**Hand-over after the customer visit: soft-finger air gripper for a desktop arm**

The customer sells robot kits from a catalogue to schools, labs and small food shops. Users of the Dobot MG400 desktop arm want to pick fruit, sweets and other delicate things without bruising them. The customer wants a pneumatic soft-finger gripper to list beside the arm, 600 a year.

What it must do:
- Carry 50 g, with a margin for the arm's jerks.
- Take work 20 to 35 mm across, and keep round pieces from rolling out.
- Run at up to 300 cycles a minute. The customer wants three million cycles from the soft parts.
- Touch unwrapped food safely.
- Be reset for other work by hand, with one key, while on the arm. Users also change worn soft parts themselves.
- Survive learners. A 50 N push straight up at a finger's root must bend nothing, though settings may slip.

What it fits:
- The arm's wrist ends in a vertical 10 mm shaft with a flat 4.5 mm from its axis. The last 12 mm are free for the tool. Above them is a round housing 45 mm across, which the tool must clear as it turns.
- The fingertips may reach at most 100 mm below the shaft's end, or the arm loses too much height over the bench.
- The arm carries 500 g, tool and work together.
- Air comes from the customer's pump box through one 4 mm tube, at -70 to +110 kPa, switched by one valve. The tool must stand 120 kPa. There is no spare electrical line at the wrist.
- It is used indoors, on a dry bench, with oil-free air.

Money: about 350 euros to make at this volume, with no large tooling bill before the first sale.

# The design

**How hard to squeeze**

The work weighs 0.05 × 9.81 = 0.49 N. With two sides gripping at a friction of 0.5, a pinch of 0.49 N only just holds it. The arm jerks, so I want at least 1 N. The other load is the learner's 50 N push, which I double to 100 N for the slides.

With no electrical line at the wrist, each finger has to be its own actuator: a closed rubber shell, folded on one side and thick on the other. Pressure lengthens the folds and curls the finger inward. Vacuum shortens them and opens it.

Three equal fingers would hold a ball well, but each needs a holder, a slide and an air line, and the price doesn't allow a third set. Two plain fingers let a ball roll. I use one plain bellows finger against one forked finger, which gives three contacts from two air lines. The fork's tips stand about 12.5 mm apart, so a 20 mm ball rests on both. Anything under about 13 mm slips through.

Both fingers are silicone, sold in food grades, at 50 Shore A for the bellows and 60 for the fork. The bellows finger has valley walls of 1.3 mm, and two valleys run on round its cheeks so that these fold instead of stretching. The fork has two hollow folds with 1.6 mm walls, and a gripping wall 6.5 mm thick that hardly stretches.

I estimate about 0.06 N m from the bellows finger with its tip held, which is 0.06 / 0.035 = 1.7 N at the tip. The fork gives 0.36 / 0.035 = 10 N held, and still about 3 N after 14 mm. The fork is therefore the stiffer jaw, and the work is best set 3 mm from the bellows tip, which then presses with about 1.5 N.

**Keeping it short under the wrist**

The obvious place for the wrist clamp is on top of the frame. The centre plate is 48.5 mm high, and a clamp standing on it would put the fingertips 109 mm below the shaft's end. That breaks the 100 mm limit. I put the clamp behind the plate, with the shaft axis 28 mm from its back, and the figure drops to 82 mm, or 83 with the fork spread. The price is that the plate's head and the air inlet stand beside the housing. The inlet bracket clears it by 0.5 mm.

**Two slides past one plate**

Motors or leadscrews for the spacing would cost too much for something set once per job. Bolts in slots do it. Both slides pass the plate on its left, one above the other, so one 3 mm key reaches all three M4 bolts from that side.

The rear holder hangs from a sliding plate by two bolts 10 mm apart, which stop it turning, and moves 15 mm. The front slide is a blade 7 mm thick in a groove 5 mm deep, held by one bolt, and moves 18 mm.

Stacking the slides leaves the bellows tip 31 mm above the fork's. A distance piece would level them, but it adds weight and another milled part. The front slide has only one bolt, so I let it swing about that bolt once it is drawn out. The groove's flanks open to stop it at 0 and 30 degrees. At 22 degrees the vented gap is 54 mm. The fork comes in 16 mm and rises 10 mm as it curls, and the tips meet the work within about 4 mm of level. The work held there is 54 - 16 - 3 = 35 mm across. The 16 mm is free travel: pressing with 1.5 N, the fork stops about 1 mm short, which the settings take up. With the rear holder fully in it is 20 mm, and at 15 degrees of swing it is 42 mm.

At 2 N m the M4 bolt pulls 2 / (0.2 × 0.004) = 2500 N. With a friction of 0.2 at a mean radius of 3.5 mm on both sides of the blade it could hold 3.5 N m; I count on 3. The fork's 3 N on a lever of about 61 mm asks for 0.2 N m. A push of more than about 57 N at the drawn-out finger swings it up to its stop, which I accept.

The front slide is weakest where its blade meets its head: only about 3.7 mm of metal is left there behind the holder's tongue. If just the blade's 7 mm of width carries, 100 N on a 26 mm lever gives 2600 / 16 = 163 MPa. The finger hangs 14.5 mm to the side of the blade, which adds 1450 / 30 = 48 MPa. 6061-T6 yields at about 275.

**A root that seals both ways**

A push-on root would blow off under pressure or leak under vacuum. Each finger has a flange 3 mm thick in a seat 2.5 mm deep, clamped by a metal frame until metal meets metal, so the squeeze is a sixth whoever tightens it. A spigot on the holder fills the mouth and runs 2 mm into the neck. It leaves a gap of 2.2 mm to the frame, too narrow for the flange to escape by, and it keeps vacuum from drawing the neck shut.

Air enters the splitter block on top and leaves by its side and its back, through 2.5 mm airways and M5 ports. Two polyurethane tubes, 4 by 2.5 mm, run on to the holders with slack for every setting. The block carries the front slide's groove as well, which saves a bracket. Elbows, plugs and sealing washers are bought.

**Making 600 a year**

Casting dies for thirteen metal shapes would not pay back at this volume. All thirteen are milled from 6061-T6 and anodised, which asks for outlines with cutter-sized inner corners and airways drilled straight from outside. One cross airway needs a plug. The small stop pad is milled acetal, so that the slide's anodising isn't bruised.

Only the two fingers get moulds: two halves and a core that leaves through the 12 mm mouth, and for the fork a wedge that forms its gap. Some chambers are wider than the mouth, so the rubber must stretch over the core. I specify a high-tear grade, and this needs a moulding trial.

**Order of assembly and service**

The dowels, tube hook and sliding plate go on the centre plate first. The fork, its frame and the rear holder are joined on the bench and hung on the rail. The wrist adapter and the inlet bracket follow, then the splitter with its fittings, then the complete front module, and last the tubes.

The bellows finger changes in place by three screws from below. The fork's screws go in from above, so its holder is first let down from its two bolts.

**Check against the brief**

- 50 g with margin: about 1.5 N of pinch holds three times the weight. That leaves 1.5 / 0.05 - 9.81 = 20 m/s² for upward jerks, to be compared with the arm's own acceleration. Estimate, to be tested.
- Work 20 to 35 mm: the settings cover 20 to 42 mm at the estimated curl. To be tested on samples, also for bruises.
- Round work: a ball of 20 mm or more has three contacts; how well they hold it is to be tested.
- 300 cycles a minute and three million cycles: to be tested. Fatigue at the folds is the largest unknown.
- Food contact: the model says only silicone; a food grade must be named, and the certificate is still to be had.
- One key, on the arm: met for all settings. Changing fingers takes smaller keys and fresh threadlocker, and folding the flange through its closed frame by hand is to be tried with users.
- 50 N push: met by calculation, at about 105 MPa in the front slide's neck, 25 MPa in the wrist adapter's arms and at most 50 × 18.5 / 72 = 13 MPa in the sliding plate's root, against a yield of 275.
- Wrist fit: met at nominal sizes, with 2 mm under the housing, but only 28 - 5 - 22.5 = 0.5 mm beside it at the bracket. The tolerances from shaft to bracket must be set to add up to less than that.
- Reach below the shaft: met, 83 mm against 100.
- 500 g on the arm: about 300 g of tool and 50 g of work by estimate; to be weighed.
- Air at -70 to +110 kPa, standing 120: to be tested, with a proof above 120. Shop air would need a regulator and a relief valve.
- 350 euros: not costed; quotes for the milled parts, fittings and moulds are needed before release. Hand-set slides, two fingers, milled bar, bought fittings and only two moulds serve it.

Two habits must be taught. With the front slide pushed home, the tips miss each other by 31 mm in height, so it has to be drawn out and swung down before work. And both fingers share one valve, so neither can be moved alone.

design.py (build123d, millimetres) builds the pieces and their assembly, and ends with product, the parts list, where each made piece names the folder of its shop programs. Its other words: bodies: what moves as one, the first standing still; joints: a tree, each at 0 in the pose drawn; after: joints that move first; holds_by: the pair that keeps a setting, or hand, or load; stops: copies that meet at the end of a range; cables: drawn only; order: each copy with the way it comes from, and how far; show: about six seconds of the product at work; stands: false if it is held, hung or bolted down; mounted: what a wall, door or bench holds; flexes: a piece that bends as the hinge; part_of: the larger machine; carries: the load of its use; yearly: how many are made in a year; spec: the ratings, loads, sizes and flows of such a product; drives: what moves each axis; tools: tool points with their payload. Part 1 of 2:

FILE: design.py
"""Pneumatic soft finger gripper for a desktop arm: a bellows finger and a forked finger, each on its own slide."""

from functools import cache
from math import atan2, cos, degrees, hypot, radians, sin, tan

from build123d import *


# Outlines are lists of corners (u, v, radius). Directions are those of the product.
RIGHT, LEFT, BACK, FRONT, UP, DOWN = (1, 0, 0), (-1, 0, 0), (0, 1, 0), (0, -1, 0), (0, 0, 1), (0, 0, -1)
EDGE = 0.5
LEAD_IN, HOLE_EDGE = 0.3, 0.6

# Screws, by thread size: stainless A2, blackened on the centre plate's face; all but the three bolts of the slides are set with medium threadlocker
PITCH = {1.6: 0.35, 2.5: 0.45, 3: 0.5, 4: 0.7, 5: 0.8}
CLEARANCE = {1.6: 1.8, 2.5: 2.9, 3: 3.4, 4: 4.5}
COUNTERBORE = {1.6: 3.2, 2.5: 5.2, 3: 6, 4: 7.5}
CAP_HEAD = {1.6: (3, 1.5), 2.5: (4.5, 2), 3: (5.5, 2.5), 4: (7, 3)}  # ISO 4762: head, key
SUNK_HEAD = {2.5: (5.6, 1.5), 3: (6.72, 2)}  # ISO 10642: head, key
SET_KEY = {3: 1.5, 4: 2}  # ISO 4026
WASHER = (4.3, 9, 0.8)  # ISO 7089 M4: bore, outside, thickness
SCREWS = {"Clamp bolt": ("ISO4762", 4, 12), "Holder screw": ("ISO4762", 4, 16), "Hook screw": ("ISO4762", 4, 12),
          "Splitter screw": ("ISO4762", 3, 16), "Adapter screw": ("ISO4762", 3, 12), "Key screw": ("ISO4762", 2.5, 6),
          "Tab screw": ("ISO4762", 2.5, 6), "Collar screw": ("ISO4762", 2.5, 16), "Cover screw": ("ISO4762", 1.6, 8),
          "Pad screw": ("ISO10642", 2.5, 6), "Frame screw": ("ISO10642", 2.5, 8), "Plate screw": ("ISO10642", 3, 12),
          "Blade bolt": ("ISO4762", 4, 16), "Wrist set screw": ("ISO4026", 4, 8), "Gallery plug": ("ISO4026", 3, 4)}
RUN_OUT = 2  # pitches drilled beyond a blind thread
DOWEL_D, DOWEL_L, DOWEL_DEPTH, REAM_STOCK = 3, 8, 5, 0.3  # ISO 2338 m6 in H7 holes, shut in between its two pieces
DOWEL_SEAT, REAM_ROOM = DOWEL_L - DOWEL_DEPTH + 0.3, 1  # depth in the piece that it locates; drilled beyond the reamer

# Air: M5 x 0.8 ports, 4 x 2.5 tube
PORT, PORT_DEPTH, STUD_L = 5, 4.8, 3.5  # the fittings' studs are as short as they are sold
SAFE_BAR = 1.2  # the pump box gives 1.1 at most; shop air needs a regulator and a relief valve
AIRWAY, TUBE_D = 2.5, 4
PORT_WASHER = (5.1, 7.2, 0.5)
INLET_RING = (5.1, 8, 3)
INLET_STUD = 6  # it enters its port as far as the other studs, and ends clear of the blanking plug's tip

# Finger root, the same on both fingers; squares are (side, corner radius)
MOUTH, NECK, FLANGE = (12, 2), (16, 4), (19.6, 5.8)
SPIGOT, NECK_HOLE, FLANGE_SEAT = (11.8, 2), (16.2, 4.1), (21, 6)
SPIGOT_L = 2  # the spigot runs on into the neck, and leaves the flange a gap of only 2.2 to escape by
FLANGE_T, SEAT_DEPTH = 3, 2.5  # the flange is squeezed by a sixth
NECK_EDGE = 0.4  # radius under the flange, and chamfer on both rims of each neck hole
RUBBER_R, PALM_R = 0.45, 0.8  # outer edges; inner corners along the gripping wall
ROOF_T = 2  # rubber between the shoulder and the first chamber
HOLDER_H, HOLDER_EDGE = 13, 0.8
MOUNT, MOUNT_PITCH = 4, 10  # each holder mounts by two M4 threads
SLOT_W, BLADE_T, SLIDING_T = 4.4, 7, 6  # each slide bears 100 N on its holder at any setting
FRONT_TRAVEL, REAR_TRAVEL = 18, 15
SWING = 30  # degrees that the front slide, drawn out, swings down about its bolt: this brings the two tips level
FRONT_CURL, REAR_CURL = 25, 30  # degrees: the tips go 15 to 16 mm in at 100 kPa and 16 to 17 mm at 110 kPa
FRONT_SPREAD, REAR_SPREAD = 15, 16  # degrees: under vacuum both tips swing about 10 mm out, until the folds lie on each other
FRONT_PIVOT, REAR_PIVOT = 5, -4.5  # y of the point on each shoulder about which its tip swings

# Centre plate (x, z): origin on its face and underside, in the plane of the fingers
PLATE_Z = 58
PLATE_T, FOOT_T = 10, 16
HEAD_HALF, PLATE_H, LEDGE_Z, LEG_LEFT, LEG_RIGHT = 20.5, 48.5, 22, -1.5, 32
NOTCH_X, NOTCH_Z, NOTCH_TOP = -9, 9.5, 23.5  # the two slides pass here
TOE = [(33.6, 0, 0), (33.6, 0.9, 0), (LEG_RIGHT, 1.9, 2.2)]
PLATE_OUTLINE = [(LEG_LEFT, 0, 0), *TOE, (LEG_RIGHT, LEDGE_Z, 1.5), (HEAD_HALF, LEDGE_Z, 4), (HEAD_HALF, PLATE_H, 3.5),
                 (-HEAD_HALF, PLATE_H, 3.5), (-HEAD_HALF, NOTCH_TOP, 2), (NOTCH_X, NOTCH_TOP, 2.2), (NOTCH_X, NOTCH_Z, 2), (LEG_LEFT, NOTCH_Z, 2.5)]
FOOT_LEFT, FOOT_H = 8, 12.8
FOOT_OUTLINE = [(FOOT_LEFT, 0, 0), *TOE, (LEG_RIGHT, FOOT_H, 0), (28.4, FOOT_H, 2), (25.4, FOOT_H - 3, 2.5), (17.5, FOOT_H - 3, 2.5),
                (17.5, LEDGE_Z - 0.5, 2), (FOOT_LEFT, LEDGE_Z - 0.5, 2)]  # the thicker foot, which cradles the hook
SPARE_HOLES = [(12.5, 17.5), (12.5, 11)]  # M3, unused in this build
ADAPTER_BORE, BRACKET_BORE = 4, 2.7  # depths of the counterbores
HOOK_SCREW, HOOK_DOWEL = (23, 15), (29.5, 17.5)
HOOK_DOWEL_D = 2  # a slim pin, as it stands near the leg's edge
SLIDING_Y, GAP, PASSING = 3, 0.3, 0.4  # room beside a fixed piece, and over the rear holder as it slides
REBATE_Y, REBATE_RIGHT, REBATE_H = SLIDING_Y - GAP, 26, SLIDING_T - PASSING  # seat of the sliding plate
REBATE = [(-8, -6, 0), (REBATE_RIGHT, -6, 0), (REBATE_RIGHT, REBATE_H, 2.2), (-8, REBATE_H, 0)]

# Splitter block (x, z): origin on its back and underside, under the inlet
SPLITTER_Z = 8.5
SPLITTER_LEFT, SPLITTER_RIGHT, SPLITTER_T, SPLITTER_H = -16, 6, 10, 34
CLAMP_Z, CLAMP_THREAD, GROOVE_DEPTH, GROOVE_W = 7.5, 9.5, 5, 10  # the groove guides the front slide
SPLITTER_MID = -SPLITTER_T / 2
GROOVE_X = SPLITTER_LEFT + GROOVE_DEPTH
SWING_SLOPE, GROOVE_WAIST = tan(radians(SWING)), GROOVE_W / 2 * tan(radians(SWING / 2))
GROOVE_REACH, GROOVE_LIP = 10, 1.8
GROOVE_FLANKS = [(-GROOVE_REACH, GROOVE_W / 2, 3.2), (-GROOVE_WAIST, GROOVE_W / 2, 0),
                 (GROOVE_REACH, GROOVE_W / 2 + (GROOVE_REACH + GROOVE_WAIST) * SWING_SLOPE, 3.2), (GROOVE_REACH, -GROOVE_W / 2, 3.2),
                 (GROOVE_WAIST, -GROOVE_W / 2, 0), (-GROOVE_LIP, -GROOVE_W / 2 - (GROOVE_LIP + GROOVE_WAIST) * SWING_SLOPE, 0),
                 (-GROOVE_LIP, -CLAMP_Z - 4, 3.2), (-GROOVE_REACH, -CLAMP_Z - 4, 3.2)]  # they stop the blade level and swung down
GROOVE = [(SPLITTER_MID + y, CLAMP_Z + z, radius) for y, z, radius in GROOVE_FLANKS]
CROSS_Z, SIDE_PORT_Z = 12, 21
PILOT_D, PILOT_L, PILOT_PLAY = 10, 3, 0.04  # round the back outlet; it enters an H7 hole in the centre plate
SPLITTER_DOWEL = (-12, 29)  # the pilot locates the block; the dowel, in a slot that points at the pilot, only clocks it
SPLITTER_SLOT_TURN = degrees(atan2(SPLITTER_DOWEL[1] - CROSS_Z, SPLITTER_DOWEL[0]))
PLUG_Z, PLUG, PLUG_WASHER = 29, 3, (3.1, 7, 0.5)
SPLITTER_SCREWS, SPLITTER_THREAD = [(2, 3), (-5.5, 29)], 7
SPLITTER_OUTLINE = [(SPLITTER_LEFT, 0, 1.5), (SPLITTER_RIGHT, 0, 1.5), (SPLITTER_RIGHT, SPLITTER_H, 1), (SPLITTER_LEFT, SPLITTER_H, 1)]

# Stop pad (x, z): origin on its back and underside
PAD_LEFT, PAD_H, PAD_T, PAD_FLOOR, PAD_RIM, PAD_R = GROOVE_X + PASSING, 22, 3, 2, 1.8, 5
PAD_SCREWS, PAD_THREAD = [(-7.2, 16.5), (-3.7, 11.6)], 5
PAD_OUTLINE = [(PAD_LEFT, 0, 0), (SPLITTER_RIGHT, 0, 1), (SPLITTER_RIGHT, PAD_H, PAD_R), (PAD_LEFT, PAD_H, 0)]
PAD_RECESS = [(PAD_LEFT - 5, PAD_RIM, 0), (SPLITTER_RIGHT - PAD_RIM, PAD_RIM, 2.2),
              (SPLITTER_RIGHT - PAD_RIM, PAD_H - PAD_RIM, 2.5), (PAD_LEFT - 5, PAD_H - PAD_RIM, 0)]

# Front slide (y, z): origin on the top of its head, midway between the two M4 screws
SLIDE_LEFT, SLIDE_RIGHT, SLIDE_FRONT, SLIDE_BACK = -10, 12, -4.5, 8.5
TONGUE_H, TONGUE_RIGHT, TONGUE_BACK, TONGUE_R, TONGUE_PLAY = 7, 9, 5, 2.5, 0.2
BLADE_W = GROOVE_W - 0.2
BLADE_Z = -10.5
CLAMP_Y = SLIDE_BACK + PAD_FLOOR + SPLITTER_T / 2
FRONT_SLOT_L, FRONT_SLOT_Y = FRONT_TRAVEL + MOUNT, CLAMP_Y + FRONT_TRAVEL / 2
BLADE_ROOT, BLADE_END = TONGUE_BACK + TONGUE_PLAY, CLAMP_Y + FRONT_TRAVEL + 5.5
SLIDE_HEAD = [(SLIDE_FRONT, -HOLDER_H, 0), (SLIDE_BACK, -HOLDER_H, 0), (SLIDE_BACK, 0, 0), (SLIDE_FRONT, 0, 0)]
SLIDE_BLADE = [(BLADE_ROOT, BLADE_Z - BLADE_W / 2, 0), (BLADE_END, BLADE_Z - BLADE_W / 2, 3),
               (BLADE_END, BLADE_Z + BLADE_W / 2, 3), (SLIDE_BACK, BLADE_Z + BLADE_W / 2, 1.7), (SLIDE_BACK, 0, 0), (BLADE_ROOT, 0, 0)]
TONGUE_SEAT = [(SLIDE_LEFT - 5, SLIDE_FRONT - 5, 0), (TONGUE_RIGHT + 6.5, SLIDE_FRONT - 5, 0), (TONGUE_RIGHT + TONGUE_PLAY, SLIDE_FRONT + 1.3, 0),
               (TONGUE_RIGHT + TONGUE_PLAY, BLADE_ROOT, TONGUE_R), (SLIDE_LEFT - 5, BLADE_ROOT, 0)]  # (x, y)
WINDOW_H, WINDOW_R = 9, 1.1
SLIDE_WINDOWS = [(2, 9, 1), (-1.1, 2.8, 1.8), (4, 5, 1.8)]  # middle, width, depth
FRONT_MOUNTS = [(-MOUNT_PITCH / 2, 0), (MOUNT_PITCH / 2, 0)]

# Top block (x, y): origin on its underside, midway between the screws
TOP_H = 7.7  # it slides under the corners of the plug's hexagon
TOP_BORE = 4.3
TOP_OUTLINE = [(SLIDE_LEFT, -5, 1), (SLIDE_RIGHT + 0.5, -5, 1), (SLIDE_RIGHT + 0.5, 1.5, 1), (7, 7, 1), (SLIDE_LEFT, 7, 1)]

# Front holder and its clamp frame (x, y): origin on the holder's underside, in the middle of the finger root
MOUNT_X, MOUNT_Y = -8, 19
HOLDER_LEFT, HOLDER_BACK, HOLDER_FRONT = MOUNT_X + SLIDE_LEFT, MOUNT_Y + SLIDE_FRONT - 0.1, -11.5
FRONT_OUTLINE = [(HOLDER_LEFT, -2.5, 1), (-8, HOLDER_FRONT, 1), (24, HOLDER_FRONT, 0), (25.5, -10, 0), (25.5, -7, 1),
                 (4.5, HOLDER_BACK, 0), (HOLDER_LEFT, HOLDER_BACK, 0)]  # it narrows toward its slide
TONGUE = [(MOUNT_X + TONGUE_RIGHT, HOLDER_BACK, 2.1), (MOUNT_X + TONGUE_RIGHT, MOUNT_Y + TONGUE_BACK, TONGUE_R),
          (HOLDER_LEFT, MOUNT_Y + TONGUE_BACK, 1)]
TONGUE_THREADS = [(MOUNT_X + x, MOUNT_Y + y) for x, y in FRONT_MOUNTS]
FEED_Y, FEED_Z = 3, 9
FRAME_T = 2
FRAME_OUTLINE = [(HOLDER_LEFT, -3.2, 1), (-8.3, -12, 1), (26, -12, 2), (26, -6.8, 1), (9.5, 10, 4), (9.5, 19.5, 1), (HOLDER_LEFT, 19.5, 1)]
FRAME_SCREWS, FRAME_THREAD = [(15, -7), (-13.5, 9.5), (-13.5, -2.2)], 7

# Bellows finger (y, z): origin on its shoulder, in the middle of the root
FINGER_W, FINGER_TAPER, FINGER_L = 18, 3.5, 39
FINGER_BACK = [(-9, 0, 0), (-9, -3.3, 2.5), (-15.6, -5.5, 1.2), (-10.4, -10.2, 1.2), (-17, -12.4, 2), (-17, -16.2, 1), (-15.4, -18, 0.5),
               (-20, -18.3, 0.6), (-20.2, -19.8, 0.5), (-19.6, -20.7, 0.5), (-23.6, -22.6, 2), (-23.6, -26, 1.5), (-19.6, -27, 3)]
FINGER_PALM = [(-18.7, -FINGER_L, 2), (-13, -38, 1.5), (-12.4, -34.8, 1), (4.6, -20, 2.5), (-1.8, -14.8, 1), (10, -14.6, 3), (19.5, -5, 2), (19.5, 0, 0)]
# Two valleys run on round the cheeks as round-bottomed folds; between flat cheeks the tip would move only 5 mm
FOLD_PLANE = Plane(Pos(0, 0, -15) * Rot(-22, 0, 0) * Rot(0, 0, 180))  # of the upper valley; y runs from the palm to the back
VALLEY_W, VALLEY_PITCH, VALLEY_HALF, VALLEY_R, VALLEY_WALL = 2.7, 8.5, 4.2, 3.9, 1.3
VALLEYS = [(0, 0, 9), (-VALLEY_PITCH, 3.5, 10.5)]  # level, where it runs out toward the palm, its floor on the back
CHAMBER_STEP = VALLEY_W / 2 + VALLEY_WALL
CHAMBERS = [(CHAMBER_STEP, CHAMBER_STEP + 2.3, 6.1, 14.3), (CHAMBER_STEP - VALLEY_PITCH, -CHAMBER_STEP, 6.2, 13.9),
            (-VALLEY_PITCH - CHAMBER_STEP - 3.4, -VALLEY_PITCH - CHAMBER_STEP, 5.5, 14.9)]  # bottom, top, half width, back
CHAMBER_R, CHAMBER_CREST, CHAMBER_ROOT = 2, 1.1, 1.6
PALM_PLANE = Plane(Pos(0, -2.2, -14.2) * Rot(55, 0, 0))  # inside of the gripping wall
THROAT, THROAT_HALF = [(-5.5, 2, 0), (-5.5, -9.6, 0), (-0.8, -11.2, 0), (5.5, -11.2, 0), (5.5, 2, 0)], 5.2  # from the mouth to the first chamber
FINGER_PANELS = [([(-8.5, -10.8, 1), (1.8, -19.7, 1.2), (-16.8, -35.6, 1), (-19.3, -23.5, 3)], 0.4),
                 ([(-0.9, -18.2, 0.5), (0.7, -19.6, 0.5), (-15.7, -33.8, 0.5), (-16.4, -31.8, 0.5)], 1.1),
                 ([(-7.8, -0.8, 0.6), (17, -0.8, 0.8), (17, -3.8, 1), (8.3, -12.2, 2), (-4.3, -12.2, 1)], 0.5),
                 ([(-6.3, -3.3, 0.6), (5, -3.3, 0.6), (4, -7.2, 1), (-0.8, -11.4, 0.6), (-3.8, -11.4, 0.6)], 0.9),
                 ([(8.5, -1.6, 1), (16.2, -1.6, 0.6), (16.2, -3.5, 0.6), (11, -8.4, 1), (8.5, -6, 1)], 6.5)]  # outline, depth
FINGER_PIP, PIP_D = (7.3, -8.5), 4
TIP_STEP = [(4.8, -41, 0), (4.8, -36.8, 0.8), (10, -36, 0), (10, -41, 0)]  # (x, z): the tip narrows

# Rear holder (x, y): origin on its underside, in the middle of the finger root
REAR_Y = 18.5  # behind the plate's face, opposite the front finger
REAR_HALF, REAR_FRONT, REAR_BACK, WING_END, WING_BACK = 12.5, -19, 26, 38.5, -2.5
REAR_OUTLINE = [(-7.5, REAR_FRONT, 1), (34.8, REAR_FRONT, 0), (35.8, -18.2, 2.2), (WING_END, -18.2, 1), (WING_END, WING_BACK, 1),
                (REAR_HALF, WING_BACK, 6), (REAR_HALF, 17, 4), (0, REAR_BACK, 4), (-REAR_HALF, REAR_BACK, 1), (-REAR_HALF, -13, 1)]
WING_ROOT, WING_RELIEF = 20.5, 2
GALLERY_X, GALLERY_Y, GALLERY_Z, GALLERY_D = 3.6, -11, 7.3, PORT - PITCH[PORT]
PLUG_THREAD, PLUG_SUNK = 5.2, 0.3  # the cross airway is plugged under the cover, with thread sealant
REAR_MOUNT_Y, MOUNT_THREAD = 12, 8
REAR_MOUNTS = [(REAR_MOUNT_Y + k * MOUNT_PITCH, HOLDER_H / 2) for k in (0, 1)]  # (y, z) on its left side, where a key has room
COLLAR, COLLAR_T = (23, 32, 6), 6
COLLAR_SCREWS, COLLAR_BORE = [(0, -13), (0, 13)], 2.7

# Square cover (x, z): origin on its back, in the middle of the lower edge
COVER_X, COVER_Z = 10.5, -1.8
COVER_W, COVER_H, COVER_T, COVER_EDGE = 26, 21.5, 6.5, 0.8
COVER_BEVEL, COVER_LAND = 30, 1
COVER_HALF = [(COVER_W / 2, 0, 0), (COVER_W / 2, COVER_EDGE - COVER_T, 0), (COVER_W / 2 - COVER_EDGE, -COVER_T, 0)]  # (x, y)
COVER_DROP = (COVER_T - COVER_LAND) * tan(radians(COVER_BEVEL))
COVER_SCREWS, COVER_BORE, COVER_THREAD = [(-7.2, 4.2), (7.2, 4.2)], 1.8, 4
COVER_THREADS = [(COVER_X + x, COVER_Z + z) for x, z in COVER_SCREWS]

# Sliding plate (x, y): origin on its underside and front edge, in the plane of the fingers
ARM_W, ARM_L, ROOT_W, ROOT_END = 11, 43, 12, 23.5
RAIL_T, RAIL_H, RAIL_Y = 5, 12, 7.5  # the slotted rail hangs beside the holder
RAIL_X = -REAR_HALF - RAIL_T
SLIDING_OUTLINE = [(RAIL_X, RAIL_Y, 0), (RAIL_X + RAIL_Y, 0, 3), (ROOT_END, 0, 1), (ROOT_END, ROOT_W, 4), (RAIL_X + ARM_W, ROOT_W, 6),
                   (RAIL_X + ARM_W, ARM_L, 4), (RAIL_X, ARM_L, 1)]
RAIL_OUTLINE = [(RAIL_X, RAIL_Y, 0), (-REAR_HALF, RAIL_Y - RAIL_T, 1), (-REAR_HALF, ARM_L, 1), (RAIL_X, ARM_L, 1)]
ROOT_SCREWS, ROOT_THREAD = [(7, 4.4), (18.5, 4.4)], 7
REAR_SLOT_L = MOUNT_PITCH + REAR_TRAVEL + MOUNT
REAR_SLOT_Y = REAR_Y - SLIDING_Y + REAR_MOUNT_Y + (MOUNT_PITCH - REAR_TRAVEL) / 2

# Forked finger: origin on its shoulder, in the middle of the root; half of its face (x, z) and its side (y, z)
FORK_HALF, FORK_DEPTH, FORK_L = 8.4, 12, 38.8
CROTCH_HALF, CROTCH_Y, CROTCH_Z = 2.8, -7, -16.5
WAIST_BACK, WAIST_R, WAIST_END = 8.5, 6.5, -19.4  # the body between its folds, set in deeper at the back so that they open by bending
FORK_FACE = [(FORK_HALF, 0, 0), (FORK_HALF + 0.5, WAIST_END, 1), (11.8, -21.5, 1), (14.8, -30, 0.8), (13.6, -31.5, 0.6), (14, -34.5, 1.5),
             (10.3, -FORK_L, 1.2), (6.4, -37, 1.2), (6.2, -32, 3), (CROTCH_HALF, -22, 6), (CROTCH_HALF, CROTCH_Z, 0.8)]
FORK_SIDE = [(-FORK_DEPTH, 0, 0), (-FORK_DEPTH, -22, 8), (-15, -33, 4), (-15, -36.5, 1.5), (-12.3, -41, 0), (-6.5, -41, 0), (-2.5, -32.5, 1),
             (1, -31, 1), (8, -21.5, 1), (FORK_DEPTH, -18.5, 2), (FORK_DEPTH + 0.8, 0, 0)]
FORK_WEB = [(CROTCH_Y, WAIST_END, 0), (-3, -23, 2), (5.5, -23, 2), (WAIST_BACK, WAIST_END, 0)]  # ties the tips
FLUTE_X, FLUTE_W, FLUTE_Y, FLUTE_Z = 8.9, 2.6, -6, -23  # an open flute behind each tip keeps its walls thin
FORK_WEB_HALF = 4
FOLDS = [(-5.9, 12), (-14.4, 12.4)]  # height of the middle, half width
FOLD_T, FOLD_BACK, FOLD_R, FOLD_CREST, FOLD_ROOT = 5.2, 20, 11.5, 1.9, 1.2  # thick enough for a core between two walls
FOLD_WALL, FOLD_INSIDE, FORK_PALM_Y = 1.6, (0.95, 2.2), -5.5  # the folds are hollow: wall, inner radii, inside of the gripping wall
FOLD_NOSE = [(FORK_HALF, -FORK_DEPTH, 0.6), (10.8, 0.6 - FORK_DEPTH, 2), (13, 4 - FORK_DEPTH, 0), (13, 2 * FORK_DEPTH, 0)]  # (x, y): they end at the plain face
FORK_PANEL = [(-9, -1.8, 0.6), (-10.5, -7.4, 0.6), (1, -7.4, 0.6), (5.5, -1.8, 0.6)]
FORK_PANEL_DEPTH = 0.6

# Tube hook (x, z): origin on the plate's back, at its screw
HOOK_FRONT, HOOK_BACK, HOOK_EYE = -3, FOOT_T - PLATE_T, 4.5
HOOK_UNDER, HOOK_TOP, HOOK_END, HOOK_TIP = FOOT_H - HOOK_SCREW[1] + GAP, 5.5, 27.3, -9
HOOK_OUTLINE = [(-HOOK_EYE, -HOOK_EYE, 3), (2.5, -HOOK_EYE, 3), (5.1, HOOK_UNDER, 2.5), (19, HOOK_UNDER, 8), (24.5, -3.5, 2.2), (24.5, HOOK_TIP, 0.6),
                (HOOK_END, HOOK_TIP, 0.6), (HOOK_END, HOOK_TOP - 0.7, 2.5), (-HOOK_EYE, HOOK_TOP + 0.7, 3)]
HOOK_HOLE, HOOK_HOLE_D, HOOK_LAP = (18, 1.5), 4.5, LEG_RIGHT - HOOK_SCREW[0] + GAP
HOOK_PIN = (HOOK_DOWEL[0] - HOOK_SCREW[0], HOOK_DOWEL[1] - HOOK_SCREW[1])
HOOK_PIN_HOLE = (HOOK_DOWEL_D + 0.1, DOWEL_SEAT)

# Wrist adapter (x, y): origin on the plate's back, midway between its screws
ADAPTER_Z, ADAPTER_H, ADAPTER_HALF, ADAPTER_CONE = 28, 12, 17.5, 1.8
WRIST_Y, WRIST_R = 28, 13  # above the adapter, all keeps clear of a wrist housing 45 across
WRIST_D, WRIST_DEPTH, WRIST_SHOULDER = 10, 10, 6  # H7, for the arm's wrist shaft, which stops on the shoulder
WRIST_FLAT = 4.5  # from the axis to the shaft's flat, on which the set screw clocks the tool
ADAPTER_SCREW_X, ADAPTER_THREAD = 13, 7
ADAPTER_SCREWS = [(side * ADAPTER_SCREW_X, ADAPTER_Z) for side in (-1, 1)]
ADAPTER_OUTLINE = [(-ADAPTER_HALF, 0, 2), (ADAPTER_HALF, 0, 2), (ADAPTER_HALF, 10, 4), (WRIST_R, 16, 8), (WRIST_R, WRIST_Y + WRIST_R, WRIST_R - 0.5),
                   (-WRIST_R, WRIST_Y + WRIST_R, WRIST_R - 0.5), (-WRIST_R, 16, 8), (-ADAPTER_HALF, 10, 4)]
ADAPTER_WINDOW = [(-9, 6, 3.5), (9, 6, 3.5), (9, 19, 3.5), (-9, 19, 3.5)]
ADAPTER_DOWELS = [(side * 7.5, 2.5) for side in (-1, 1)]  # (x, z)
LOCATING_HOLE, CLOCKING_SLOT = ADAPTER_DOWELS  # one dowel locates the adapter; the other, in a slot that points at it, only clocks it
CLOCKING_L, CLOCKING_W = DOWEL_D + 2, DOWEL_D + 0.04
ADAPTER_NOTCH, NOTCH_H = [(-5, -4, 3.2), (5, -4, 3.2), (5, 10, 3.2), (-5, 10, 3.2)], 3.2  # over the splitter's back outlet
SLIT_W, PINCH_Y, PINCH_Z, PINCH_SEAT = 1, WRIST_Y + 8.2, (ADAPTER_H - WRIST_DEPTH) / 2, -4

# Inlet bracket (x, z): origin on the face of its tab, level with its outer screw. Its tab keeps the inlet elbow from swivelling toward the wrist
BRACKET_Z, BRACKET_SCREW_X, TAB_SCREW_Z = 42.5, 16.5, 2.5
BRACKET_SCREWS = [(BRACKET_SCREW_X, BRACKET_Z), (0, BRACKET_Z + TAB_SCREW_Z)]
BRACKET_T = 4.7
KEY_W, KEY_T, KEY_PLAY, TAB_THREAD = 5.2, 5, 0.1, 5  # the key's pocket runs from screw to screw, and its floor is the bracket's one seat
KEY_H = KEY_T + GAP  # the rest of the bracket stands clear of the plate's back
KEY_X, KEY_Z = BRACKET_SCREW_X / 2, TAB_SCREW_Z / 2
KEY_L, KEY_TURN = hypot(BRACKET_SCREW_X, TAB_SCREW_Z) + KEY_W, -degrees(atan2(TAB_SCREW_Z, BRACKET_SCREW_X))
BRACKET_BASE = PLATE_H - BRACKET_Z
BRACKET_HALF = [(12, -1.9, 1), (12, BRACKET_BASE, 1), (7.5, BRACKET_BASE, 2.2), (6.2, 19.5, 1.5)]
INLET_Z, INLET_TURN = 15.5, 35  # the elbow is turned so that its tube goes in straight, past the wrist housing

# Bought fittings: origin on the sealing face, the thread toward -z
INLET_RISE = BRACKET_Z + INLET_Z - SPLITTER_Z - SPLITTER_H - INLET_RING[2]
INLET_REACH, INLET_END = 14.6, 15.6  # ends of its body and of its release collar
STREET_W, STREET_TOP, STREET_UNDER = 8, 4.5, 3.6
SWAN_RISE, SWAN_SPAN, SWAN_DROP, SWAN_ANGLE = 10.5, 11.2, 4, 62
BEND_REACH, BEND_DROP, BEND_ANGLE = 12.5, 4, 65
SWAN_WAY = Vector(-cos(radians(SWAN_ANGLE)), 0, -sin(radians(SWAN_ANGLE)))
SWAN_END = Vector(-SWAN_SPAN, 0, SWAN_RISE) + SWAN_WAY * SWAN_DROP
BEND_WAY = Vector(sin(radians(BEND_ANGLE)), 0, cos(radians(BEND_ANGLE)))
BEND_END = Vector(0, 0, BEND_REACH) + BEND_WAY * BEND_DROP
NUT_THREAD, NUT_PITCH, NUT_ENGAGED, NUT_L = 5, 0.5, 3, 6.5  # each tube nut squeezes the tube onto a nipple
NIPPLE_D, NIPPLE_L, NIPPLE_BORE = 3, 3.2, 2.2  # for 4 x 2.5 tube
STRAIGHT_L, ANGLE_RISE, ANGLE_REACH, FITTING_D, SOCKET_L = 14, 12, 15, 8, 11


def outline(corners, plane=Plane.XY):
    """A face through corners (u, v, radius)."""
    with BuildSketch(plane) as sketch:
        turning = sum(a[0] * b[1] - b[0] * a[1] for a, b in zip(corners, corners[1:] + corners[:1]))
        Polygon(*[c[:2] for c in (corners if turning > 0 else corners[::-1])], align=None)
        for u, v, radius in corners:
            if radius:
                fillet(sketch.vertices().sort_by_distance((u, v, 0))[0], radius)
    return sketch.sketch


def both_sides(half):
    return half + [(-u, v, radius) for u, v, radius in reversed(half)]


def oblong(width, height, radius, u=0, v=0):
    return [(u + a * width / 2, v + b * height / 2, radius) for a, b in ((-1, -1), (1, -1), (1, 1), (-1, 1))]


def square(size):
    return oblong(size[0], *size)


def upright(y):
    """The (x, z) plane at y; it faces the front."""
    return Plane.XZ.offset(-y)


def at_x(x, points):
    return [(x, y, z) for y, z in points]


def at_y(y, points):
    return [(x, y, z) for x, z in points]


def at_z(z, points):
    return [(x, y, z) for x, y in points]


def facing(way, point, x_dir=None):
    return Plane(origin=point, x_dir=x_dir, z_dir=way).location


def on(way, *points):
    """Places for holes in a face that looks that way."""
    return Locations(*[facing(way, point) for point in points])


def drilled(diameter, depth):
    Cylinder(diameter / 2, depth, align=(Align.CENTER, Align.CENTER, Align.MAX), mode=Mode.SUBTRACT)


def tapped(size, depth):
    drilled(size, depth)
    drilled(size - PITCH[size], depth + RUN_OUT * PITCH[size])


def dowelled(depth, diameter=DOWEL_D):
    drilled(diameter, depth)
    drilled(diameter - REAM_STOCK, depth + REAM_ROOM)
    mouth(diameter)


def mouth(diameter, edge=LEAD_IN):
    """The chamfer at a hole's mouth."""
    Cone(diameter / 2, diameter / 2 + edge, edge, align=(Align.CENTER, Align.CENTER, Align.MAX), mode=Mode.SUBTRACT)


def chamfered(diameter, edge=LEAD_IN):
    CounterSinkHole(diameter / 2, diameter / 2 + edge, counter_sink_angle=90)


def counterbored(size, depth):
    CounterBoreHole(CLEARANCE[size] / 2, COUNTERBORE[size] / 2, depth)


def countersunk(size):
    CounterSinkHole(CLEARANCE[size] / 2, SUNK_HEAD[size][0] / 2, counter_sink_angle=90)


def rim(part, way):
    """The outer edges of the face that lies furthest that way."""
    return part.faces().sort_by(Axis((0, 0, 0), way))[-1].outer_wire().edges()


def rod(diameter, start, end, mode=Mode.ADD):
    with Locations((0, 0, (start + end) / 2)):
        Cylinder(diameter / 2, abs(end - start), mode=mode)


def flange_seat(holder):
    """The groove for a finger's flange, round the spigot that holds its mouth open."""
    extrude(outline(square(FLANGE_SEAT)), SEAT_DEPTH, mode=Mode.SUBTRACT)
    extrude(outline(square(SPIGOT), Plane.XY.offset(-SPIGOT_L)), SPIGOT_L + SEAT_DEPTH)
    chamfer(rim(holder, DOWN), LEAD_IN)


def finger_root(length):
    """The neck that passes the clamp frame, with its flange."""
    with BuildPart() as root:
        extrude(outline(square(NECK)), length)
        extrude(outline(square(FLANGE), Plane.XY.offset(length)), FLANGE_T)
        fillet(root.faces().filter_by(Axis.Z).sort_by(Axis.Z)[1].inner_wires().edges(), NECK_EDGE)
    return root.part


def hollow_finger(form, room, neck):
    with BuildPart() as finger:
        add([form, finger_root(neck)])
        add(room, mode=Mode.SUBTRACT)
    return finger.part


def finger_section(half, back, radius, level, front=-3 * FORK_DEPTH):
    """A finger's section: round at the back, and running on past the gripping face."""
    return outline(both_sides([(half, front, radius), (half, back, radius)]), Plane.XY.offset(level))


def inner_rims(part):
    """The inner edges of a part's level faces."""
    return [edge for face in part.faces().filter_by(Axis.Z) for wire in face.inner_wires() for edge in wire.edges()]


def folded(folds, waists, crest, root):
    """Rounded folds, blended into the waists between them; each is (bottom, top, half width, back, radius)."""
    with BuildPart() as stack:
        for bottom, top, *sizes in folds:
            extrude(finger_section(*sizes, bottom, -4 * FORK_DEPTH), top - bottom)
        fillet(stack.faces().filter_by(Axis.Z).edges(), crest)
        for bottom, top, *sizes in waists:
            extrude(finger_section(*sizes, bottom), top - bottom)
        fillet(inner_rims(stack), root)
    return stack.part


def make_centre_plate():
    with BuildPart() as plate:
        extrude(outline(PLATE_OUTLINE, upright(0)), -PLATE_T)
        chamfer(rim(plate, FRONT), EDGE)
        extrude(outline(FOOT_OUTLINE, upright(PLATE_T)), PLATE_T - FOOT_T)
        extrude(outline(REBATE, upright(REBATE_Y)), -FOOT_T, mode=Mode.SUBTRACT)
        with BuildSketch(upright(PLATE_T)):
            with Locations((KEY_X, BRACKET_Z + KEY_Z)):
                SlotOverall(KEY_L, KEY_W, rotation=KEY_TURN)
        extrude(amount=KEY_T, mode=Mode.SUBTRACT)
        with on(FRONT, *at_y(0, ADAPTER_SCREWS)):
            counterbored(3, ADAPTER_BORE)
            mouth(COUNTERBORE[3])
        with on(FRONT, *at_y(0, BRACKET_SCREWS)):
            counterbored(2.5, BRACKET_BORE)
        with on(FRONT, *at_y(0, SPARE_HOLES)):
            chamfered(3, HOLE_EDGE)
        with on(FRONT, *at_y(0, [HOOK_SCREW])):
            chamfered(4, HOLE_EDGE)
        with on(FRONT, *at_y(0, [HOOK_DOWEL])):
            chamfered(HOOK_DOWEL_D - REAM_STOCK, HOLE_EDGE)
        with on(BACK, *at_y(PLATE_T, [HOOK_DOWEL])):
            dowelled(DOWEL_DEPTH, HOOK_DOWEL_D)
        with on(BACK, *[(x, PLATE_T, ADAPTER_Z + z) for x, z in ADAPTER_DOWELS]):
            dowelled(DOWEL_DEPTH)
        with on(FRONT, *[(x, 0, SPLITTER_Z + z) for x, z in SPLITTER_SCREWS]):
            Hole(CLEARANCE[3] / 2)
        with on(FRONT, (0, 0, SPLITTER_Z + CROSS_Z)):
            chamfered(PILOT_D)
        with on(FRONT, (SPLITTER_DOWEL[0], 0, SPLITTER_Z + SPLITTER_DOWEL[1])):
            dowelled(DOWEL_DEPTH)
        with on(DOWN, *[(x, SLIDING_Y + y, REBATE_H) for x, y in ROOT_SCREWS]):
            tapped(3, ROOT_THREAD)
    return plate.part


def make_splitter_block():
    with BuildPart() as block:
        extrude(outline(SPLITTER_OUTLINE, upright(0)), SPLITTER_T)
        chamfer(rim(block, FRONT), EDGE)
        with on(BACK, (0, 0, CROSS_Z)):
            rod(PILOT_D - PILOT_PLAY, 0, PILOT_L)
        chamfer(rim(block, BACK), LEAD_IN)
        extrude(outline(GROOVE, Plane.YZ.offset(GROOVE_X)), -GROOVE_DEPTH, mode=Mode.SUBTRACT)
        with on(LEFT, (GROOVE_X, SPLITTER_MID, CLAMP_Z)):
            drilled(4, CLAMP_THREAD)
        with on(RIGHT, (SPLITTER_RIGHT, SPLITTER_MID, CLAMP_Z)):
            chamfered(4 - PITCH[4])
        with on(UP, (0, SPLITTER_MID, SPLITTER_H)):  # inlet and gallery
            tapped(PORT, PORT_DEPTH)
            drilled(AIRWAY, SPLITTER_H - CROSS_Z)
        with on(FRONT, (0, -SPLITTER_T, PLUG_Z)):  # spare outlet
            drilled(PLUG, SPLITTER_T / 2)
        with on(LEFT, (SPLITTER_LEFT, SPLITTER_MID, SIDE_PORT_Z)):  # outlet to the front holder
            tapped(PORT, PORT_DEPTH)
            drilled(AIRWAY, -SPLITTER_LEFT)
        with on(BACK, (0, PILOT_L, CROSS_Z)):  # outlet to the rear holder
            tapped(PORT, PORT_DEPTH)
            drilled(AIRWAY, PILOT_L - SPLITTER_MID)
        with BuildSketch(upright(0)):
            with Locations(SPLITTER_DOWEL):
                SlotOverall(CLOCKING_L, CLOCKING_W, rotation=SPLITTER_SLOT_TURN)
        extrude(amount=DOWEL_SEAT, mode=Mode.SUBTRACT)
        chamfer(block.edges(Select.LAST).group_by(Axis.Y)[-1], LEAD_IN)
        with on(BACK, *at_y(0, SPLITTER_SCREWS)):
            tapped(3, SPLITTER_THREAD)
        with on(FRONT, *at_y(-SPLITTER_T, PAD_SCREWS)):
            tapped(2.5, PAD_THREAD)
    return block.part


def make_stop_pad():
    with BuildPart() as pad:
        extrude(outline(PAD_OUTLINE, upright(0)), PAD_T)
        extrude(outline(PAD_RECESS, upright(-PAD_FLOOR)), PAD_T, mode=Mode.SUBTRACT)
        with on(FRONT, *at_y(-PAD_FLOOR, PAD_SCREWS)):
            countersunk(2.5)
    return pad.part


def make_front_slide():
    with BuildPart() as slide:
        side = Plane.YZ.offset(SLIDE_LEFT)
        extrude(outline(SLIDE_HEAD, side), SLIDE_RIGHT - SLIDE_LEFT)
        extrude(outline(SLIDE_BLADE, side), BLADE_T)
        with BuildSketch(side):
            with Locations((FRONT_SLOT_Y, BLADE_Z)):
                SlotOverall(FRONT_SLOT_L, SLOT_W)
        extrude(amount=BLADE_T, mode=Mode.SUBTRACT)
        extrude(outline(TONGUE_SEAT, Plane.XY.offset(-HOLDER_H)), TONGUE_H, mode=Mode.SUBTRACT)
        for middle, width, depth in SLIDE_WINDOWS:
            extrude(outline(oblong(width, WINDOW_H, WINDOW_R, middle, -HOLDER_H / 2), Plane.YZ.offset(SLIDE_RIGHT)), -depth, mode=Mode.SUBTRACT)
        with on(UP, *at_z(0, FRONT_MOUNTS)):
            Hole(CLEARANCE[4] / 2)
    return slide.part


def make_top_block():
    with BuildPart() as block:
        extrude(outline(TOP_OUTLINE), TOP_H)
        chamfer(rim(block, UP), EDGE)
        with on(UP, *at_z(TOP_H, FRONT_MOUNTS)):
            counterbored(4, TOP_BORE)
    return block.part


def make_front_holder():
    with BuildPart() as holder:
        extrude(outline(FRONT_OUTLINE), HOLDER_H)
        chamfer(rim(holder, UP), HOLDER_EDGE)
        extrude(outline(FRONT_OUTLINE[:-1] + TONGUE), TONGUE_H)
        flange_seat(holder)
        with on(UP, *at_z(TONGUE_H, TONGUE_THREADS)):
            Hole(4 / 2)
        with on(DOWN, *at_z(0, FRAME_SCREWS)):
            tapped(2.5, FRAME_THREAD)
        with on(LEFT, (HOLDER_LEFT, FEED_Y, FEED_Z)):
            tapped(PORT, PORT_DEPTH)
            drilled(AIRWAY, -HOLDER_LEFT)
        with on(DOWN, (0, FEED_Y, -SPIGOT_L)):
            drilled(AIRWAY, SPIGOT_L + FEED_Z + AIRWAY / 2)
    return holder.part


def make_front_clamp_frame():
    with BuildPart() as frame:
        extrude(outline(FRAME_OUTLINE), -FRAME_T)
        extrude(outline(square(NECK_HOLE)), -FRAME_T, mode=Mode.SUBTRACT)
        chamfer(inner_rims(frame), NECK_EDGE)
        with on(DOWN, *at_z(-FRAME_T, FRAME_SCREWS)):
            countersunk(2.5)
    return frame.part


def finger_cheek(inset):
    """The plane of the bellows finger's right side, or one that far under it."""
    lean = radians(FINGER_TAPER)
    return Plane((FINGER_W / 2 - inset, 0, 0), BACK, (cos(lean), 0, -sin(lean)))


def valley(level, palm, back):
    """The room that one valley takes round the cheeks and the back."""
    out = palm - FINGER_W / 4
    waist = both_sides([(FINGER_W / 2 + 4, -FINGER_W, 2), (FINGER_W / 2 + 4, out, 2), (VALLEY_HALF, palm, 2), (VALLEY_HALF, back, VALLEY_R)])
    with BuildPart() as groove:
        with Locations((0, 0, level)):
            Box(2 * FINGER_W, 3 * FINGER_W, VALLEY_W)
        extrude(outline(waist, Plane.XY.offset(level)), VALLEY_W, both=True, mode=Mode.SUBTRACT)
        fillet(inner_rims(groove), VALLEY_W / 2 - 0.1)
    return FOLD_PLANE * groove.part


def bellows_form():
    """The bellows finger's outside, below its shoulder."""
    with BuildPart() as form:
        extrude(outline(FINGER_BACK + FINGER_PALM, Plane.YZ), FINGER_W)
        split(bisect_by=finger_cheek(0), keep=Keep.BOTTOM)
        fillet(rim(form, RIGHT).sort_by(Axis.Z)[:-1], RUBBER_R)
        for corners, depth in FINGER_PANELS:
            extrude(outline(corners, finger_cheek(depth)), FINGER_W, dir=RIGHT, mode=Mode.SUBTRACT)
        extrude(outline(TIP_STEP, Plane.XZ), FINGER_L, both=True, mode=Mode.SUBTRACT)
        with Locations(finger_cheek(PIP_D / 2)):
            with Locations(FINGER_PIP):
                Sphere(PIP_D / 2, arc_size1=0)
        mirror(about=Plane.YZ)
        for sizes in VALLEYS:
            add(valley(*sizes), mode=Mode.SUBTRACT)
    return form.part


def bellows_room():
    """Its air space: a chamber in each of three folds, with narrow waists between them."""
    waists = [(level - CHAMBER_STEP, level + CHAMBER_STEP, VALLEY_HALF - VALLEY_WALL, back - VALLEY_WALL, VALLEY_R - VALLEY_WALL)
              for level, _, back in VALLEYS]
    with BuildPart() as throat:
        extrude(outline(THROAT, Plane.YZ), THROAT_HALF, both=True)
        fillet(throat.edges(), CHAMBER_ROOT)
    with BuildPart() as room:
        add(FOLD_PLANE * folded([(*chamber, CHAMBER_R) for chamber in CHAMBERS], waists, CHAMBER_CREST, CHAMBER_ROOT))
        split(bisect_by=PALM_PLANE)
        fillet(rim(room, -PALM_PLANE.z_dir), PALM_R)
        add(throat.part)
        extrude(outline(square(MOUTH), Plane.XY.offset(FRAME_T + FLANGE_T)), -FLANGE_T - SPIGOT_L - 1)
    return room.part


def make_bellows_finger():
    return hollow_finger(bellows_form(), bellows_room(), FRAME_T)


def make_sliding_plate():
    with BuildPart() as plate:
        extrude(outline(SLIDING_OUTLINE), SLIDING_T)
        extrude(outline(RAIL_OUTLINE), -RAIL_H)
        with BuildSketch(Plane.YZ.offset(RAIL_X)):
            with Locations((REAR_SLOT_Y, -HOLDER_H / 2)):
                SlotOverall(REAR_SLOT_L, SLOT_W)
        extrude(amount=RAIL_T, mode=Mode.SUBTRACT)
        with on(DOWN, *at_z(0, ROOT_SCREWS)):
            countersunk(3)
    return plate.part


def make_rear_holder():
    with BuildPart() as holder:
        extrude(outline(REAR_OUTLINE), HOLDER_H)
        chamfer(rim(holder, UP), LEAD_IN)
        with Locations((WING_ROOT, REAR_FRONT, 0)):
            Box(WING_END, REAR_BACK, WING_RELIEF, align=Align.MIN, mode=Mode.SUBTRACT)
        flange_seat(holder)
        with on(LEFT, *at_x(-REAR_HALF, REAR_MOUNTS)):
            tapped(4, MOUNT_THREAD)
        with on(UP, *at_z(HOLDER_H, COLLAR_SCREWS)):
            counterbored(2.5, COLLAR_BORE)
        with on(FRONT, *at_y(REAR_FRONT, COVER_THREADS)):
            tapped(1.6, COVER_THREAD)
        with on(FRONT, (GALLERY_X, REAR_FRONT, GALLERY_Z)):  # cross airway
            drilled(PLUG, PLUG_THREAD)
            drilled(AIRWAY, -REAR_FRONT)
        with on(RIGHT, (WING_END, GALLERY_Y, GALLERY_Z)):  # feed
            tapped(PORT, PORT_DEPTH)
            drilled(GALLERY_D, WING_END - GALLERY_X)
        with on(DOWN, (GALLERY_X, 0, -SPIGOT_L)):
            drilled(AIRWAY, SPIGOT_L + GALLERY_Z + AIRWAY / 2)
    return holder.part


def make_rear_clamp_frame():
    with BuildPart() as frame:
        extrude(outline(oblong(*COLLAR)), -COLLAR_T)
        extrude(outline(square(NECK_HOLE)), -COLLAR_T, mode=Mode.SUBTRACT)
        chamfer(frame.faces().filter_by(Axis.Z).edges(), NECK_EDGE)
        with on(UP, *at_z(0, COLLAR_SCREWS)):
            Hole(2.5 / 2)
    return frame.part


def fork_form():
    """The forked finger's outside, below its shoulder: two folds run round the sides and the back, and leave the gripping face plain."""
    folds = [(z - FOLD_T / 2, z + FOLD_T / 2, half, FOLD_BACK, FOLD_R) for z, half in FOLDS]
    with BuildPart() as bellows:
        add(folded(folds, [(WAIST_END, 0, FORK_HALF, WAIST_BACK, WAIST_R)], FOLD_CREST, FOLD_ROOT))
        extrude(outline(both_sides(FOLD_NOSE)), WAIST_END, mode=Mode.INTERSECT)
        extrude(outline(both_sides([FORK_FACE[-1], (CROTCH_HALF, -FORK_L, 0)]), upright(CROTCH_Y)), FORK_DEPTH, mode=Mode.SUBTRACT)
    with BuildPart() as form:
        extrude(outline(both_sides(FORK_FACE), Plane.XZ), FORK_L, both=True)
        extrude(outline(FORK_SIDE, Plane.YZ), FORK_L, both=True, mode=Mode.INTERSECT)
        broad = [face for face in form.faces() if abs(face.normal_at().Y) > 0.01]
        fillet([edge for face in broad for edge in face.edges() if abs(edge.tangent_at().X) < 0.9999 or abs(edge.center().Z - CROTCH_Z) < 0.01], RUBBER_R)
        split(bisect_by=Plane.XY.offset(WAIST_END), keep=Keep.BOTTOM)
        add(bellows.part)
        extrude(outline(FORK_WEB, Plane.YZ), FORK_WEB_HALF, both=True)
        (x0, z0, _), (x1, z1, _) = FORK_FACE[2:4]
        for side in (1, -1):
            flute = oblong(FLUTE_W, 2 * FORK_DEPTH, 1.2, side * FLUTE_X, FLUTE_Y + FORK_DEPTH)
            extrude(outline(flute, Plane.XY.offset(FLUTE_Z)), -FORK_L, mode=Mode.SUBTRACT)
            pad = Plane((side * (x0 - FORK_PANEL_DEPTH), 0, z0), (0, side, 0), (side * (z0 - z1), 0, x1 - x0))
            extrude(outline([(side * u, v, radius) for u, v, radius in FORK_PANEL], pad), 2, dir=(side, 0, 0), mode=Mode.SUBTRACT)
    return form.part


def fork_room():
    """Its air space: one open chamber that reaches into both folds."""
    gap = FOLD_T / 2 - FOLD_WALL
    folds = [(z - gap, z + gap, half - FOLD_WALL, FOLD_BACK - FOLD_WALL, FOLD_R - FOLD_WALL) for z, half in FOLDS]
    waist = (FOLDS[-1][0], -ROOF_T, FORK_HALF - FOLD_WALL, WAIST_BACK - FOLD_WALL, WAIST_R - FOLD_WALL)
    with BuildPart() as room:
        add(folded(folds, [waist], *FOLD_INSIDE))
        fillet(rim(room, UP), 0.85)
        split(bisect_by=upright(FORK_PALM_Y), keep=Keep.BOTTOM)
        fillet(rim(room, FRONT), PALM_R)
        extrude(outline(square(MOUTH), Plane.XY.offset(COLLAR_T + FLANGE_T)), -FLANGE_T - COLLAR_T - ROOF_T - 1)
    return room.part


def make_forked_finger():
    return hollow_finger(fork_form(), fork_room(), COLLAR_T)


def make_square_cover():
    with BuildPart() as cover:
        extrude(outline(both_sides(COVER_HALF)), COVER_H)
        bevel = [(-COVER_LAND, COVER_H, 0), (-COVER_T, COVER_H, 0), (-COVER_T, COVER_H - COVER_DROP, 0)]
        extrude(outline(bevel, Plane.YZ), COVER_W, both=True, mode=Mode.SUBTRACT)
        with on(FRONT, *at_y(-COVER_T, COVER_SCREWS)):
            counterbored(1.6, COVER_BORE)
    return cover.part


def make_tube_hook():
    with BuildPart() as hook:
        extrude(outline(HOOK_OUTLINE, upright(HOOK_BACK)), HOOK_BACK - HOOK_FRONT)
        chamfer(rim(hook, FRONT) + rim(hook, BACK), EDGE)
        with Locations((HOOK_LAP, 0, HOOK_END / 2)):
            Box(HOOK_END, -HOOK_FRONT, HOOK_END, align=Align.MAX, mode=Mode.SUBTRACT)
        with on(BACK, (0, HOOK_BACK, 0)):
            Hole(CLEARANCE[4] / 2)
        with on(FRONT, *at_y(0, [HOOK_PIN])):
            drilled(*HOOK_PIN_HOLE)
        with on(FRONT, *at_y(HOOK_FRONT, [HOOK_HOLE])):
            chamfered(HOOK_HOLE_D)
    return hook.part

def make_wrist_adapter():
    with BuildPart() as adapter:
        extrude(outline(ADAPTER_OUTLINE), ADAPTER_H / 2, both=True)
        chamfer(rim(adapter, DOWN), ADAPTER_CONE)
        extrude(outline(ADAPTER_WINDOW), ADAPTER_H, both=True, mode=Mode.SUBTRACT)
        with on(UP, (0, WRIST_Y, ADAPTER_H / 2)):
            drilled(WRIST_D, WRIST_DEPTH)
            mouth(WRIST_D)
            Hole(WRIST_SHOULDER / 2)
        extrude(outline(ADAPTER_NOTCH, Plane.XY.offset(-ADAPTER_H / 2)), NOTCH_H, mode=Mode.SUBTRACT)
        with Locations((0, WRIST_Y, 0)):
            Box(SLIT_W, 2 * WRIST_R, ADAPTER_H, mode=Mode.SUBTRACT)
        with on(FRONT, (-ADAPTER_SCREW_X, 0, 0), (ADAPTER_SCREW_X, 0, 0)):
            tapped(3, ADAPTER_THREAD)
        with on(FRONT, *at_y(0, [LOCATING_HOLE])):
            dowelled(DOWEL_SEAT)
        with BuildSketch(upright(0)):
            with Locations(CLOCKING_SLOT):
                SlotOverall(CLOCKING_L, CLOCKING_W)
        extrude(amount=-DOWEL_SEAT, mode=Mode.SUBTRACT)
        chamfer(adapter.edges(Select.LAST).group_by(Axis.Y)[0], LEAD_IN)
        with on(LEFT, (-WRIST_R, WRIST_Y, PINCH_Z)):
            drilled(4, WRIST_R)
        with on(LEFT, (-WRIST_R, PINCH_Y, PINCH_Z)):
            drilled(COUNTERBORE[3], WRIST_R + PINCH_SEAT)
            drilled(CLEARANCE[3], WRIST_R)
            Hole(3 / 2)
    return adapter.part


def make_inlet_bracket():
    with BuildPart() as bracket:
        extrude(outline(both_sides(BRACKET_HALF), upright(0)), -BRACKET_T)
        with BuildSketch(upright(0)):
            with Locations((KEY_X, KEY_Z)):
                SlotOverall(KEY_L - 2 * KEY_PLAY, KEY_W - 2 * KEY_PLAY, rotation=KEY_TURN)
        extrude(amount=KEY_H)
        with on(FRONT, (BRACKET_SCREW_X, -KEY_H, 0)):
            Hole(2.5 / 2)
        with on(FRONT, (0, -KEY_H, TAB_SCREW_Z)):
            tapped(2.5, TAB_THREAD)
    return bracket.part


# Bought parts


def hexagon(flats, start, end):
    """A hexagon along z with its corners chamfered."""
    corner = flats / 2 / cos(radians(30))
    with BuildPart() as nut:
        rod(2 * corner + 0.02, start, end)
        chamfer(nut.edges().filter_by(GeomType.CIRCLE), 0.09 * flats)
        with BuildSketch(Plane.XY.offset(start)):
            RegularPolygon(corner, 6)
        extrude(amount=end - start, mode=Mode.INTERSECT)
    return nut.part


def key_socket(flats, top, depth):
    with BuildSketch(Plane.XY.offset(top)) as socket:
        RegularPolygon(flats / 2, 6, major_radius=False)
    extrude(socket.sketch, -depth, mode=Mode.SUBTRACT)


def cap_screw(size, length):
    head, key = CAP_HEAD[size]
    with BuildPart() as screw:
        rod(head, 0, size)
        rod(size, -length, 0)
        chamfer(rim(screw, UP) + rim(screw, DOWN), size / 10)
        key_socket(key, size, 0.55 * size)
    return screw.part


def sunk_screw(size, length):
    head, key = SUNK_HEAD[size]
    with BuildPart() as screw:
        Cone(size / 2, head / 2, (head - size) / 2, align=(Align.CENTER, Align.CENTER, Align.MAX))
        rod(size, -length, 0)
        chamfer(rim(screw, DOWN), size / 10)
        key_socket(key, 0, 0.44 * size)
    return screw.part


def set_screw(size, length):
    with BuildPart() as screw:
        rod(size, -length, 0)
        chamfer(rim(screw, DOWN), size / 10)
        key_socket(SET_KEY[size], 0, 0.4 * length)
    return screw.part


@cache
def make_screw(name):
    standard, size, length = SCREWS[name]
    return {"ISO4762": cap_screw, "ISO10642": sunk_screw, "ISO4026": set_screw}[standard](size, length)


def make_washer(bore, outside, thickness):
    with BuildPart() as washer:
        rod(outside, 0, thickness)
        Hole(bore / 2)
    return washer.part


def make_dowel(diameter):
    with BuildPart() as pin:
        rod(diameter, 0, DOWEL_L)
        chamfer(pin.edges().filter_by(GeomType.CIRCLE), diameter / 10)
    return pin.part


def pipe(points, bend, diameter):
    """A round bar bent through points; it starts along z."""
    with BuildPart() as bar:
        with BuildLine() as path:
            FilletPolyline(*points, radius=bend)
        with BuildSketch(Plane(points[0])):
            Circle(diameter / 2)
        sweep(path=path.wire())
    return bar.part


def make_inlet_elbow():
    stud, corner, inlet = INLET_STUD, (0, 0, INLET_RISE), (0, INLET_END, INLET_RISE)
    with BuildPart() as elbow:
        rod(PORT, -stud, 0)
        rod(7, 0, 0.8)
        add(hexagon(6, 0.8, 6.8), rotation=(0, 0, 10))
        add(pipe([(0, 0, 0), corner, inlet], 4, 4.3))
        with on(BACK, corner):
            add(hexagon(7, 4, 7))
            rod(7, 7, 7.8)
            rod(FITTING_D + 0.6, 7.8, INLET_REACH)
            rod(FITTING_D - 1, INLET_REACH, INLET_END)
            rod(TUBE_D, INLET_END - SOCKET_L, INLET_END, Mode.SUBTRACT)  # push-in socket for 4 mm tube
        fillet(elbow.edges().filter_by(GeomType.CIRCLE).group_by(SortBy.LENGTH)[-1], 0.7)
        add(pipe([(0, 0, -stud), corner, inlet], 4, AIRWAY), mode=Mode.SUBTRACT)
    return elbow.part


def nipple():
    """An elbow's end: the thread for its nut, and the nipple that the tube is pushed over."""
    rod(NUT_THREAD, 0, NUT_ENGAGED)
    rod(NIPPLE_D, NUT_ENGAGED, NUT_ENGAGED + NIPPLE_L)


def make_swan_elbow():
    corners = [(0, 0, SWAN_RISE), (-SWAN_SPAN, 0, SWAN_RISE)]
    with BuildPart() as elbow:
        rod(PORT, -STUD_L, 0)
        add(hexagon(6.5, 0, 1.5))
        rod(4.2, 0, 6)
        add(pipe([(0, 0, 6), *corners, SWAN_END], 4, 5.2))
        with on(SWAN_WAY, SWAN_END):
            nipple()
        add(pipe([(0, 0, -STUD_L), *corners, SWAN_END + SWAN_WAY * NUT_L], 4, NIPPLE_BORE), mode=Mode.SUBTRACT)
    return elbow.part


def make_side_elbow():
    corner = (0, 0, BEND_REACH)
    with BuildPart() as elbow:
        rod(PORT, -STUD_L, 0)
        add(hexagon(8, 0, 7))
        rod(6.8, 7, 7.8)
        add(pipe([(0, 0, 0), corner, BEND_END], 4.5, 5.6))
        with on(BEND_WAY, BEND_END):
            rod(7.4, -0.9, 0)
            nipple()
        add(pipe([(0, 0, -STUD_L), corner, BEND_END + BEND_WAY * NUT_L], 4.5, NIPPLE_BORE), mode=Mode.SUBTRACT)
    return elbow.part


def make_tube_nut(flats):
    with BuildPart() as nut:
        add(hexagon(flats, 0.4, NUT_L))
        rod(NUT_THREAD, 0, NUT_ENGAGED + NUT_PITCH, Mode.SUBTRACT)
        rod(TUBE_D + 0.1, 0, NUT_L, Mode.SUBTRACT)
    return nut.part


def make_blanking_plug():
    with BuildPart() as plug:
        rod(PLUG, -STUD_L, 0)
        rod(6.2, 0, 1.2)
        rod(4.8, 0, 5)
        add(hexagon(5, 4.5, 8.5), rotation=(0, 0, 30))
    return plug.part


def make_street_elbow():
    """A square block with a male and a female end."""
    with BuildPart() as elbow:
        with Locations((-STREET_UNDER, -STREET_W / 2, 0)):
            Box(STREET_UNDER + STREET_TOP, STREET_W, STREET_W, align=Align.MIN)
        fillet(elbow.edges().filter_by(Axis.X).group_by(Axis.Z)[-1], 2.5)
        rod(PORT, -STUD_L, 0)
        rod(AIRWAY, -STUD_L, STREET_W / 2 + 1.5, Mode.SUBTRACT)
        with on(RIGHT, (STREET_TOP, 0, STREET_W / 2)):
            drilled(PORT, STUD_L)
            drilled(AIRWAY + 0.2, STREET_TOP)
    return elbow.part


def make_straight_fitting():
    with BuildPart() as fitting:
        rod(PORT, -STUD_L, 0)
        rod(FITTING_D, 0, STRAIGHT_L - 1.5)
        rod(FITTING_D - 1, 0, STRAIGHT_L)
        rod(TUBE_D, STRAIGHT_L - SOCKET_L, STRAIGHT_L, Mode.SUBTRACT)
        key_socket(AIRWAY, STRAIGHT_L, STRAIGHT_L + STUD_L)
    return fitting.part


def make_angle_fitting():
    with BuildPart() as fitting:
        rod(PORT, -STUD_L, 0)
        add(hexagon(7, 0, 3))
        rod(FITTING_D + 0.4, 3, ANGLE_RISE + FITTING_D / 2 + 0.2)
        with on(RIGHT, (0, 0, ANGLE_RISE)):
            rod(FITTING_D, 0, ANGLE_REACH - 1.5)
            rod(FITTING_D - 1, 0, ANGLE_REACH)
            rod(TUBE_D, ANGLE_REACH - SOCKET_L, ANGLE_REACH, Mode.SUBTRACT)
            rod(AIRWAY, 0, ANGLE_REACH, Mode.SUBTRACT)
        rod(AIRWAY + 0.2, -STUD_L, ANGLE_RISE + 1.5, Mode.SUBTRACT)
    return fitting.part


# Where the pieces stand
PLATE = Pos(0, 0, PLATE_Z)
SPLITTER = PLATE * Pos(0, 0, SPLITTER_Z)
PAD = SPLITTER * Pos(0, -SPLITTER_T, 0)
SLIDE = SPLITTER * Pos(GROOVE_X - BLADE_T - SLIDE_LEFT, SPLITTER_MID - CLAMP_Y, CLAMP_Z - BLADE_Z)
FRONT_HOLDER = SLIDE * Pos(-MOUNT_X, -MOUNT_Y, -HOLDER_H)
FINGER = FRONT_HOLDER * Pos(0, 0, -FRAME_T)
SLIDING = PLATE * Pos(0, SLIDING_Y, -PASSING)
REAR_HOLDER = SLIDING * Pos(0, REAR_Y - SLIDING_Y, -HOLDER_H)
FORK = REAR_HOLDER * Pos(0, 0, -COLLAR_T)
COVER = REAR_HOLDER * Pos(COVER_X, REAR_FRONT, COVER_Z)
HOOK = PLATE * Pos(HOOK_SCREW[0], PLATE_T, HOOK_SCREW[1])
ADAPTER = PLATE * Pos(0, PLATE_T, ADAPTER_Z)
BRACKET = PLATE * Pos(0, PLATE_T + GAP, BRACKET_Z)
SEALED = Pos(0, 0, PORT_WASHER[2])
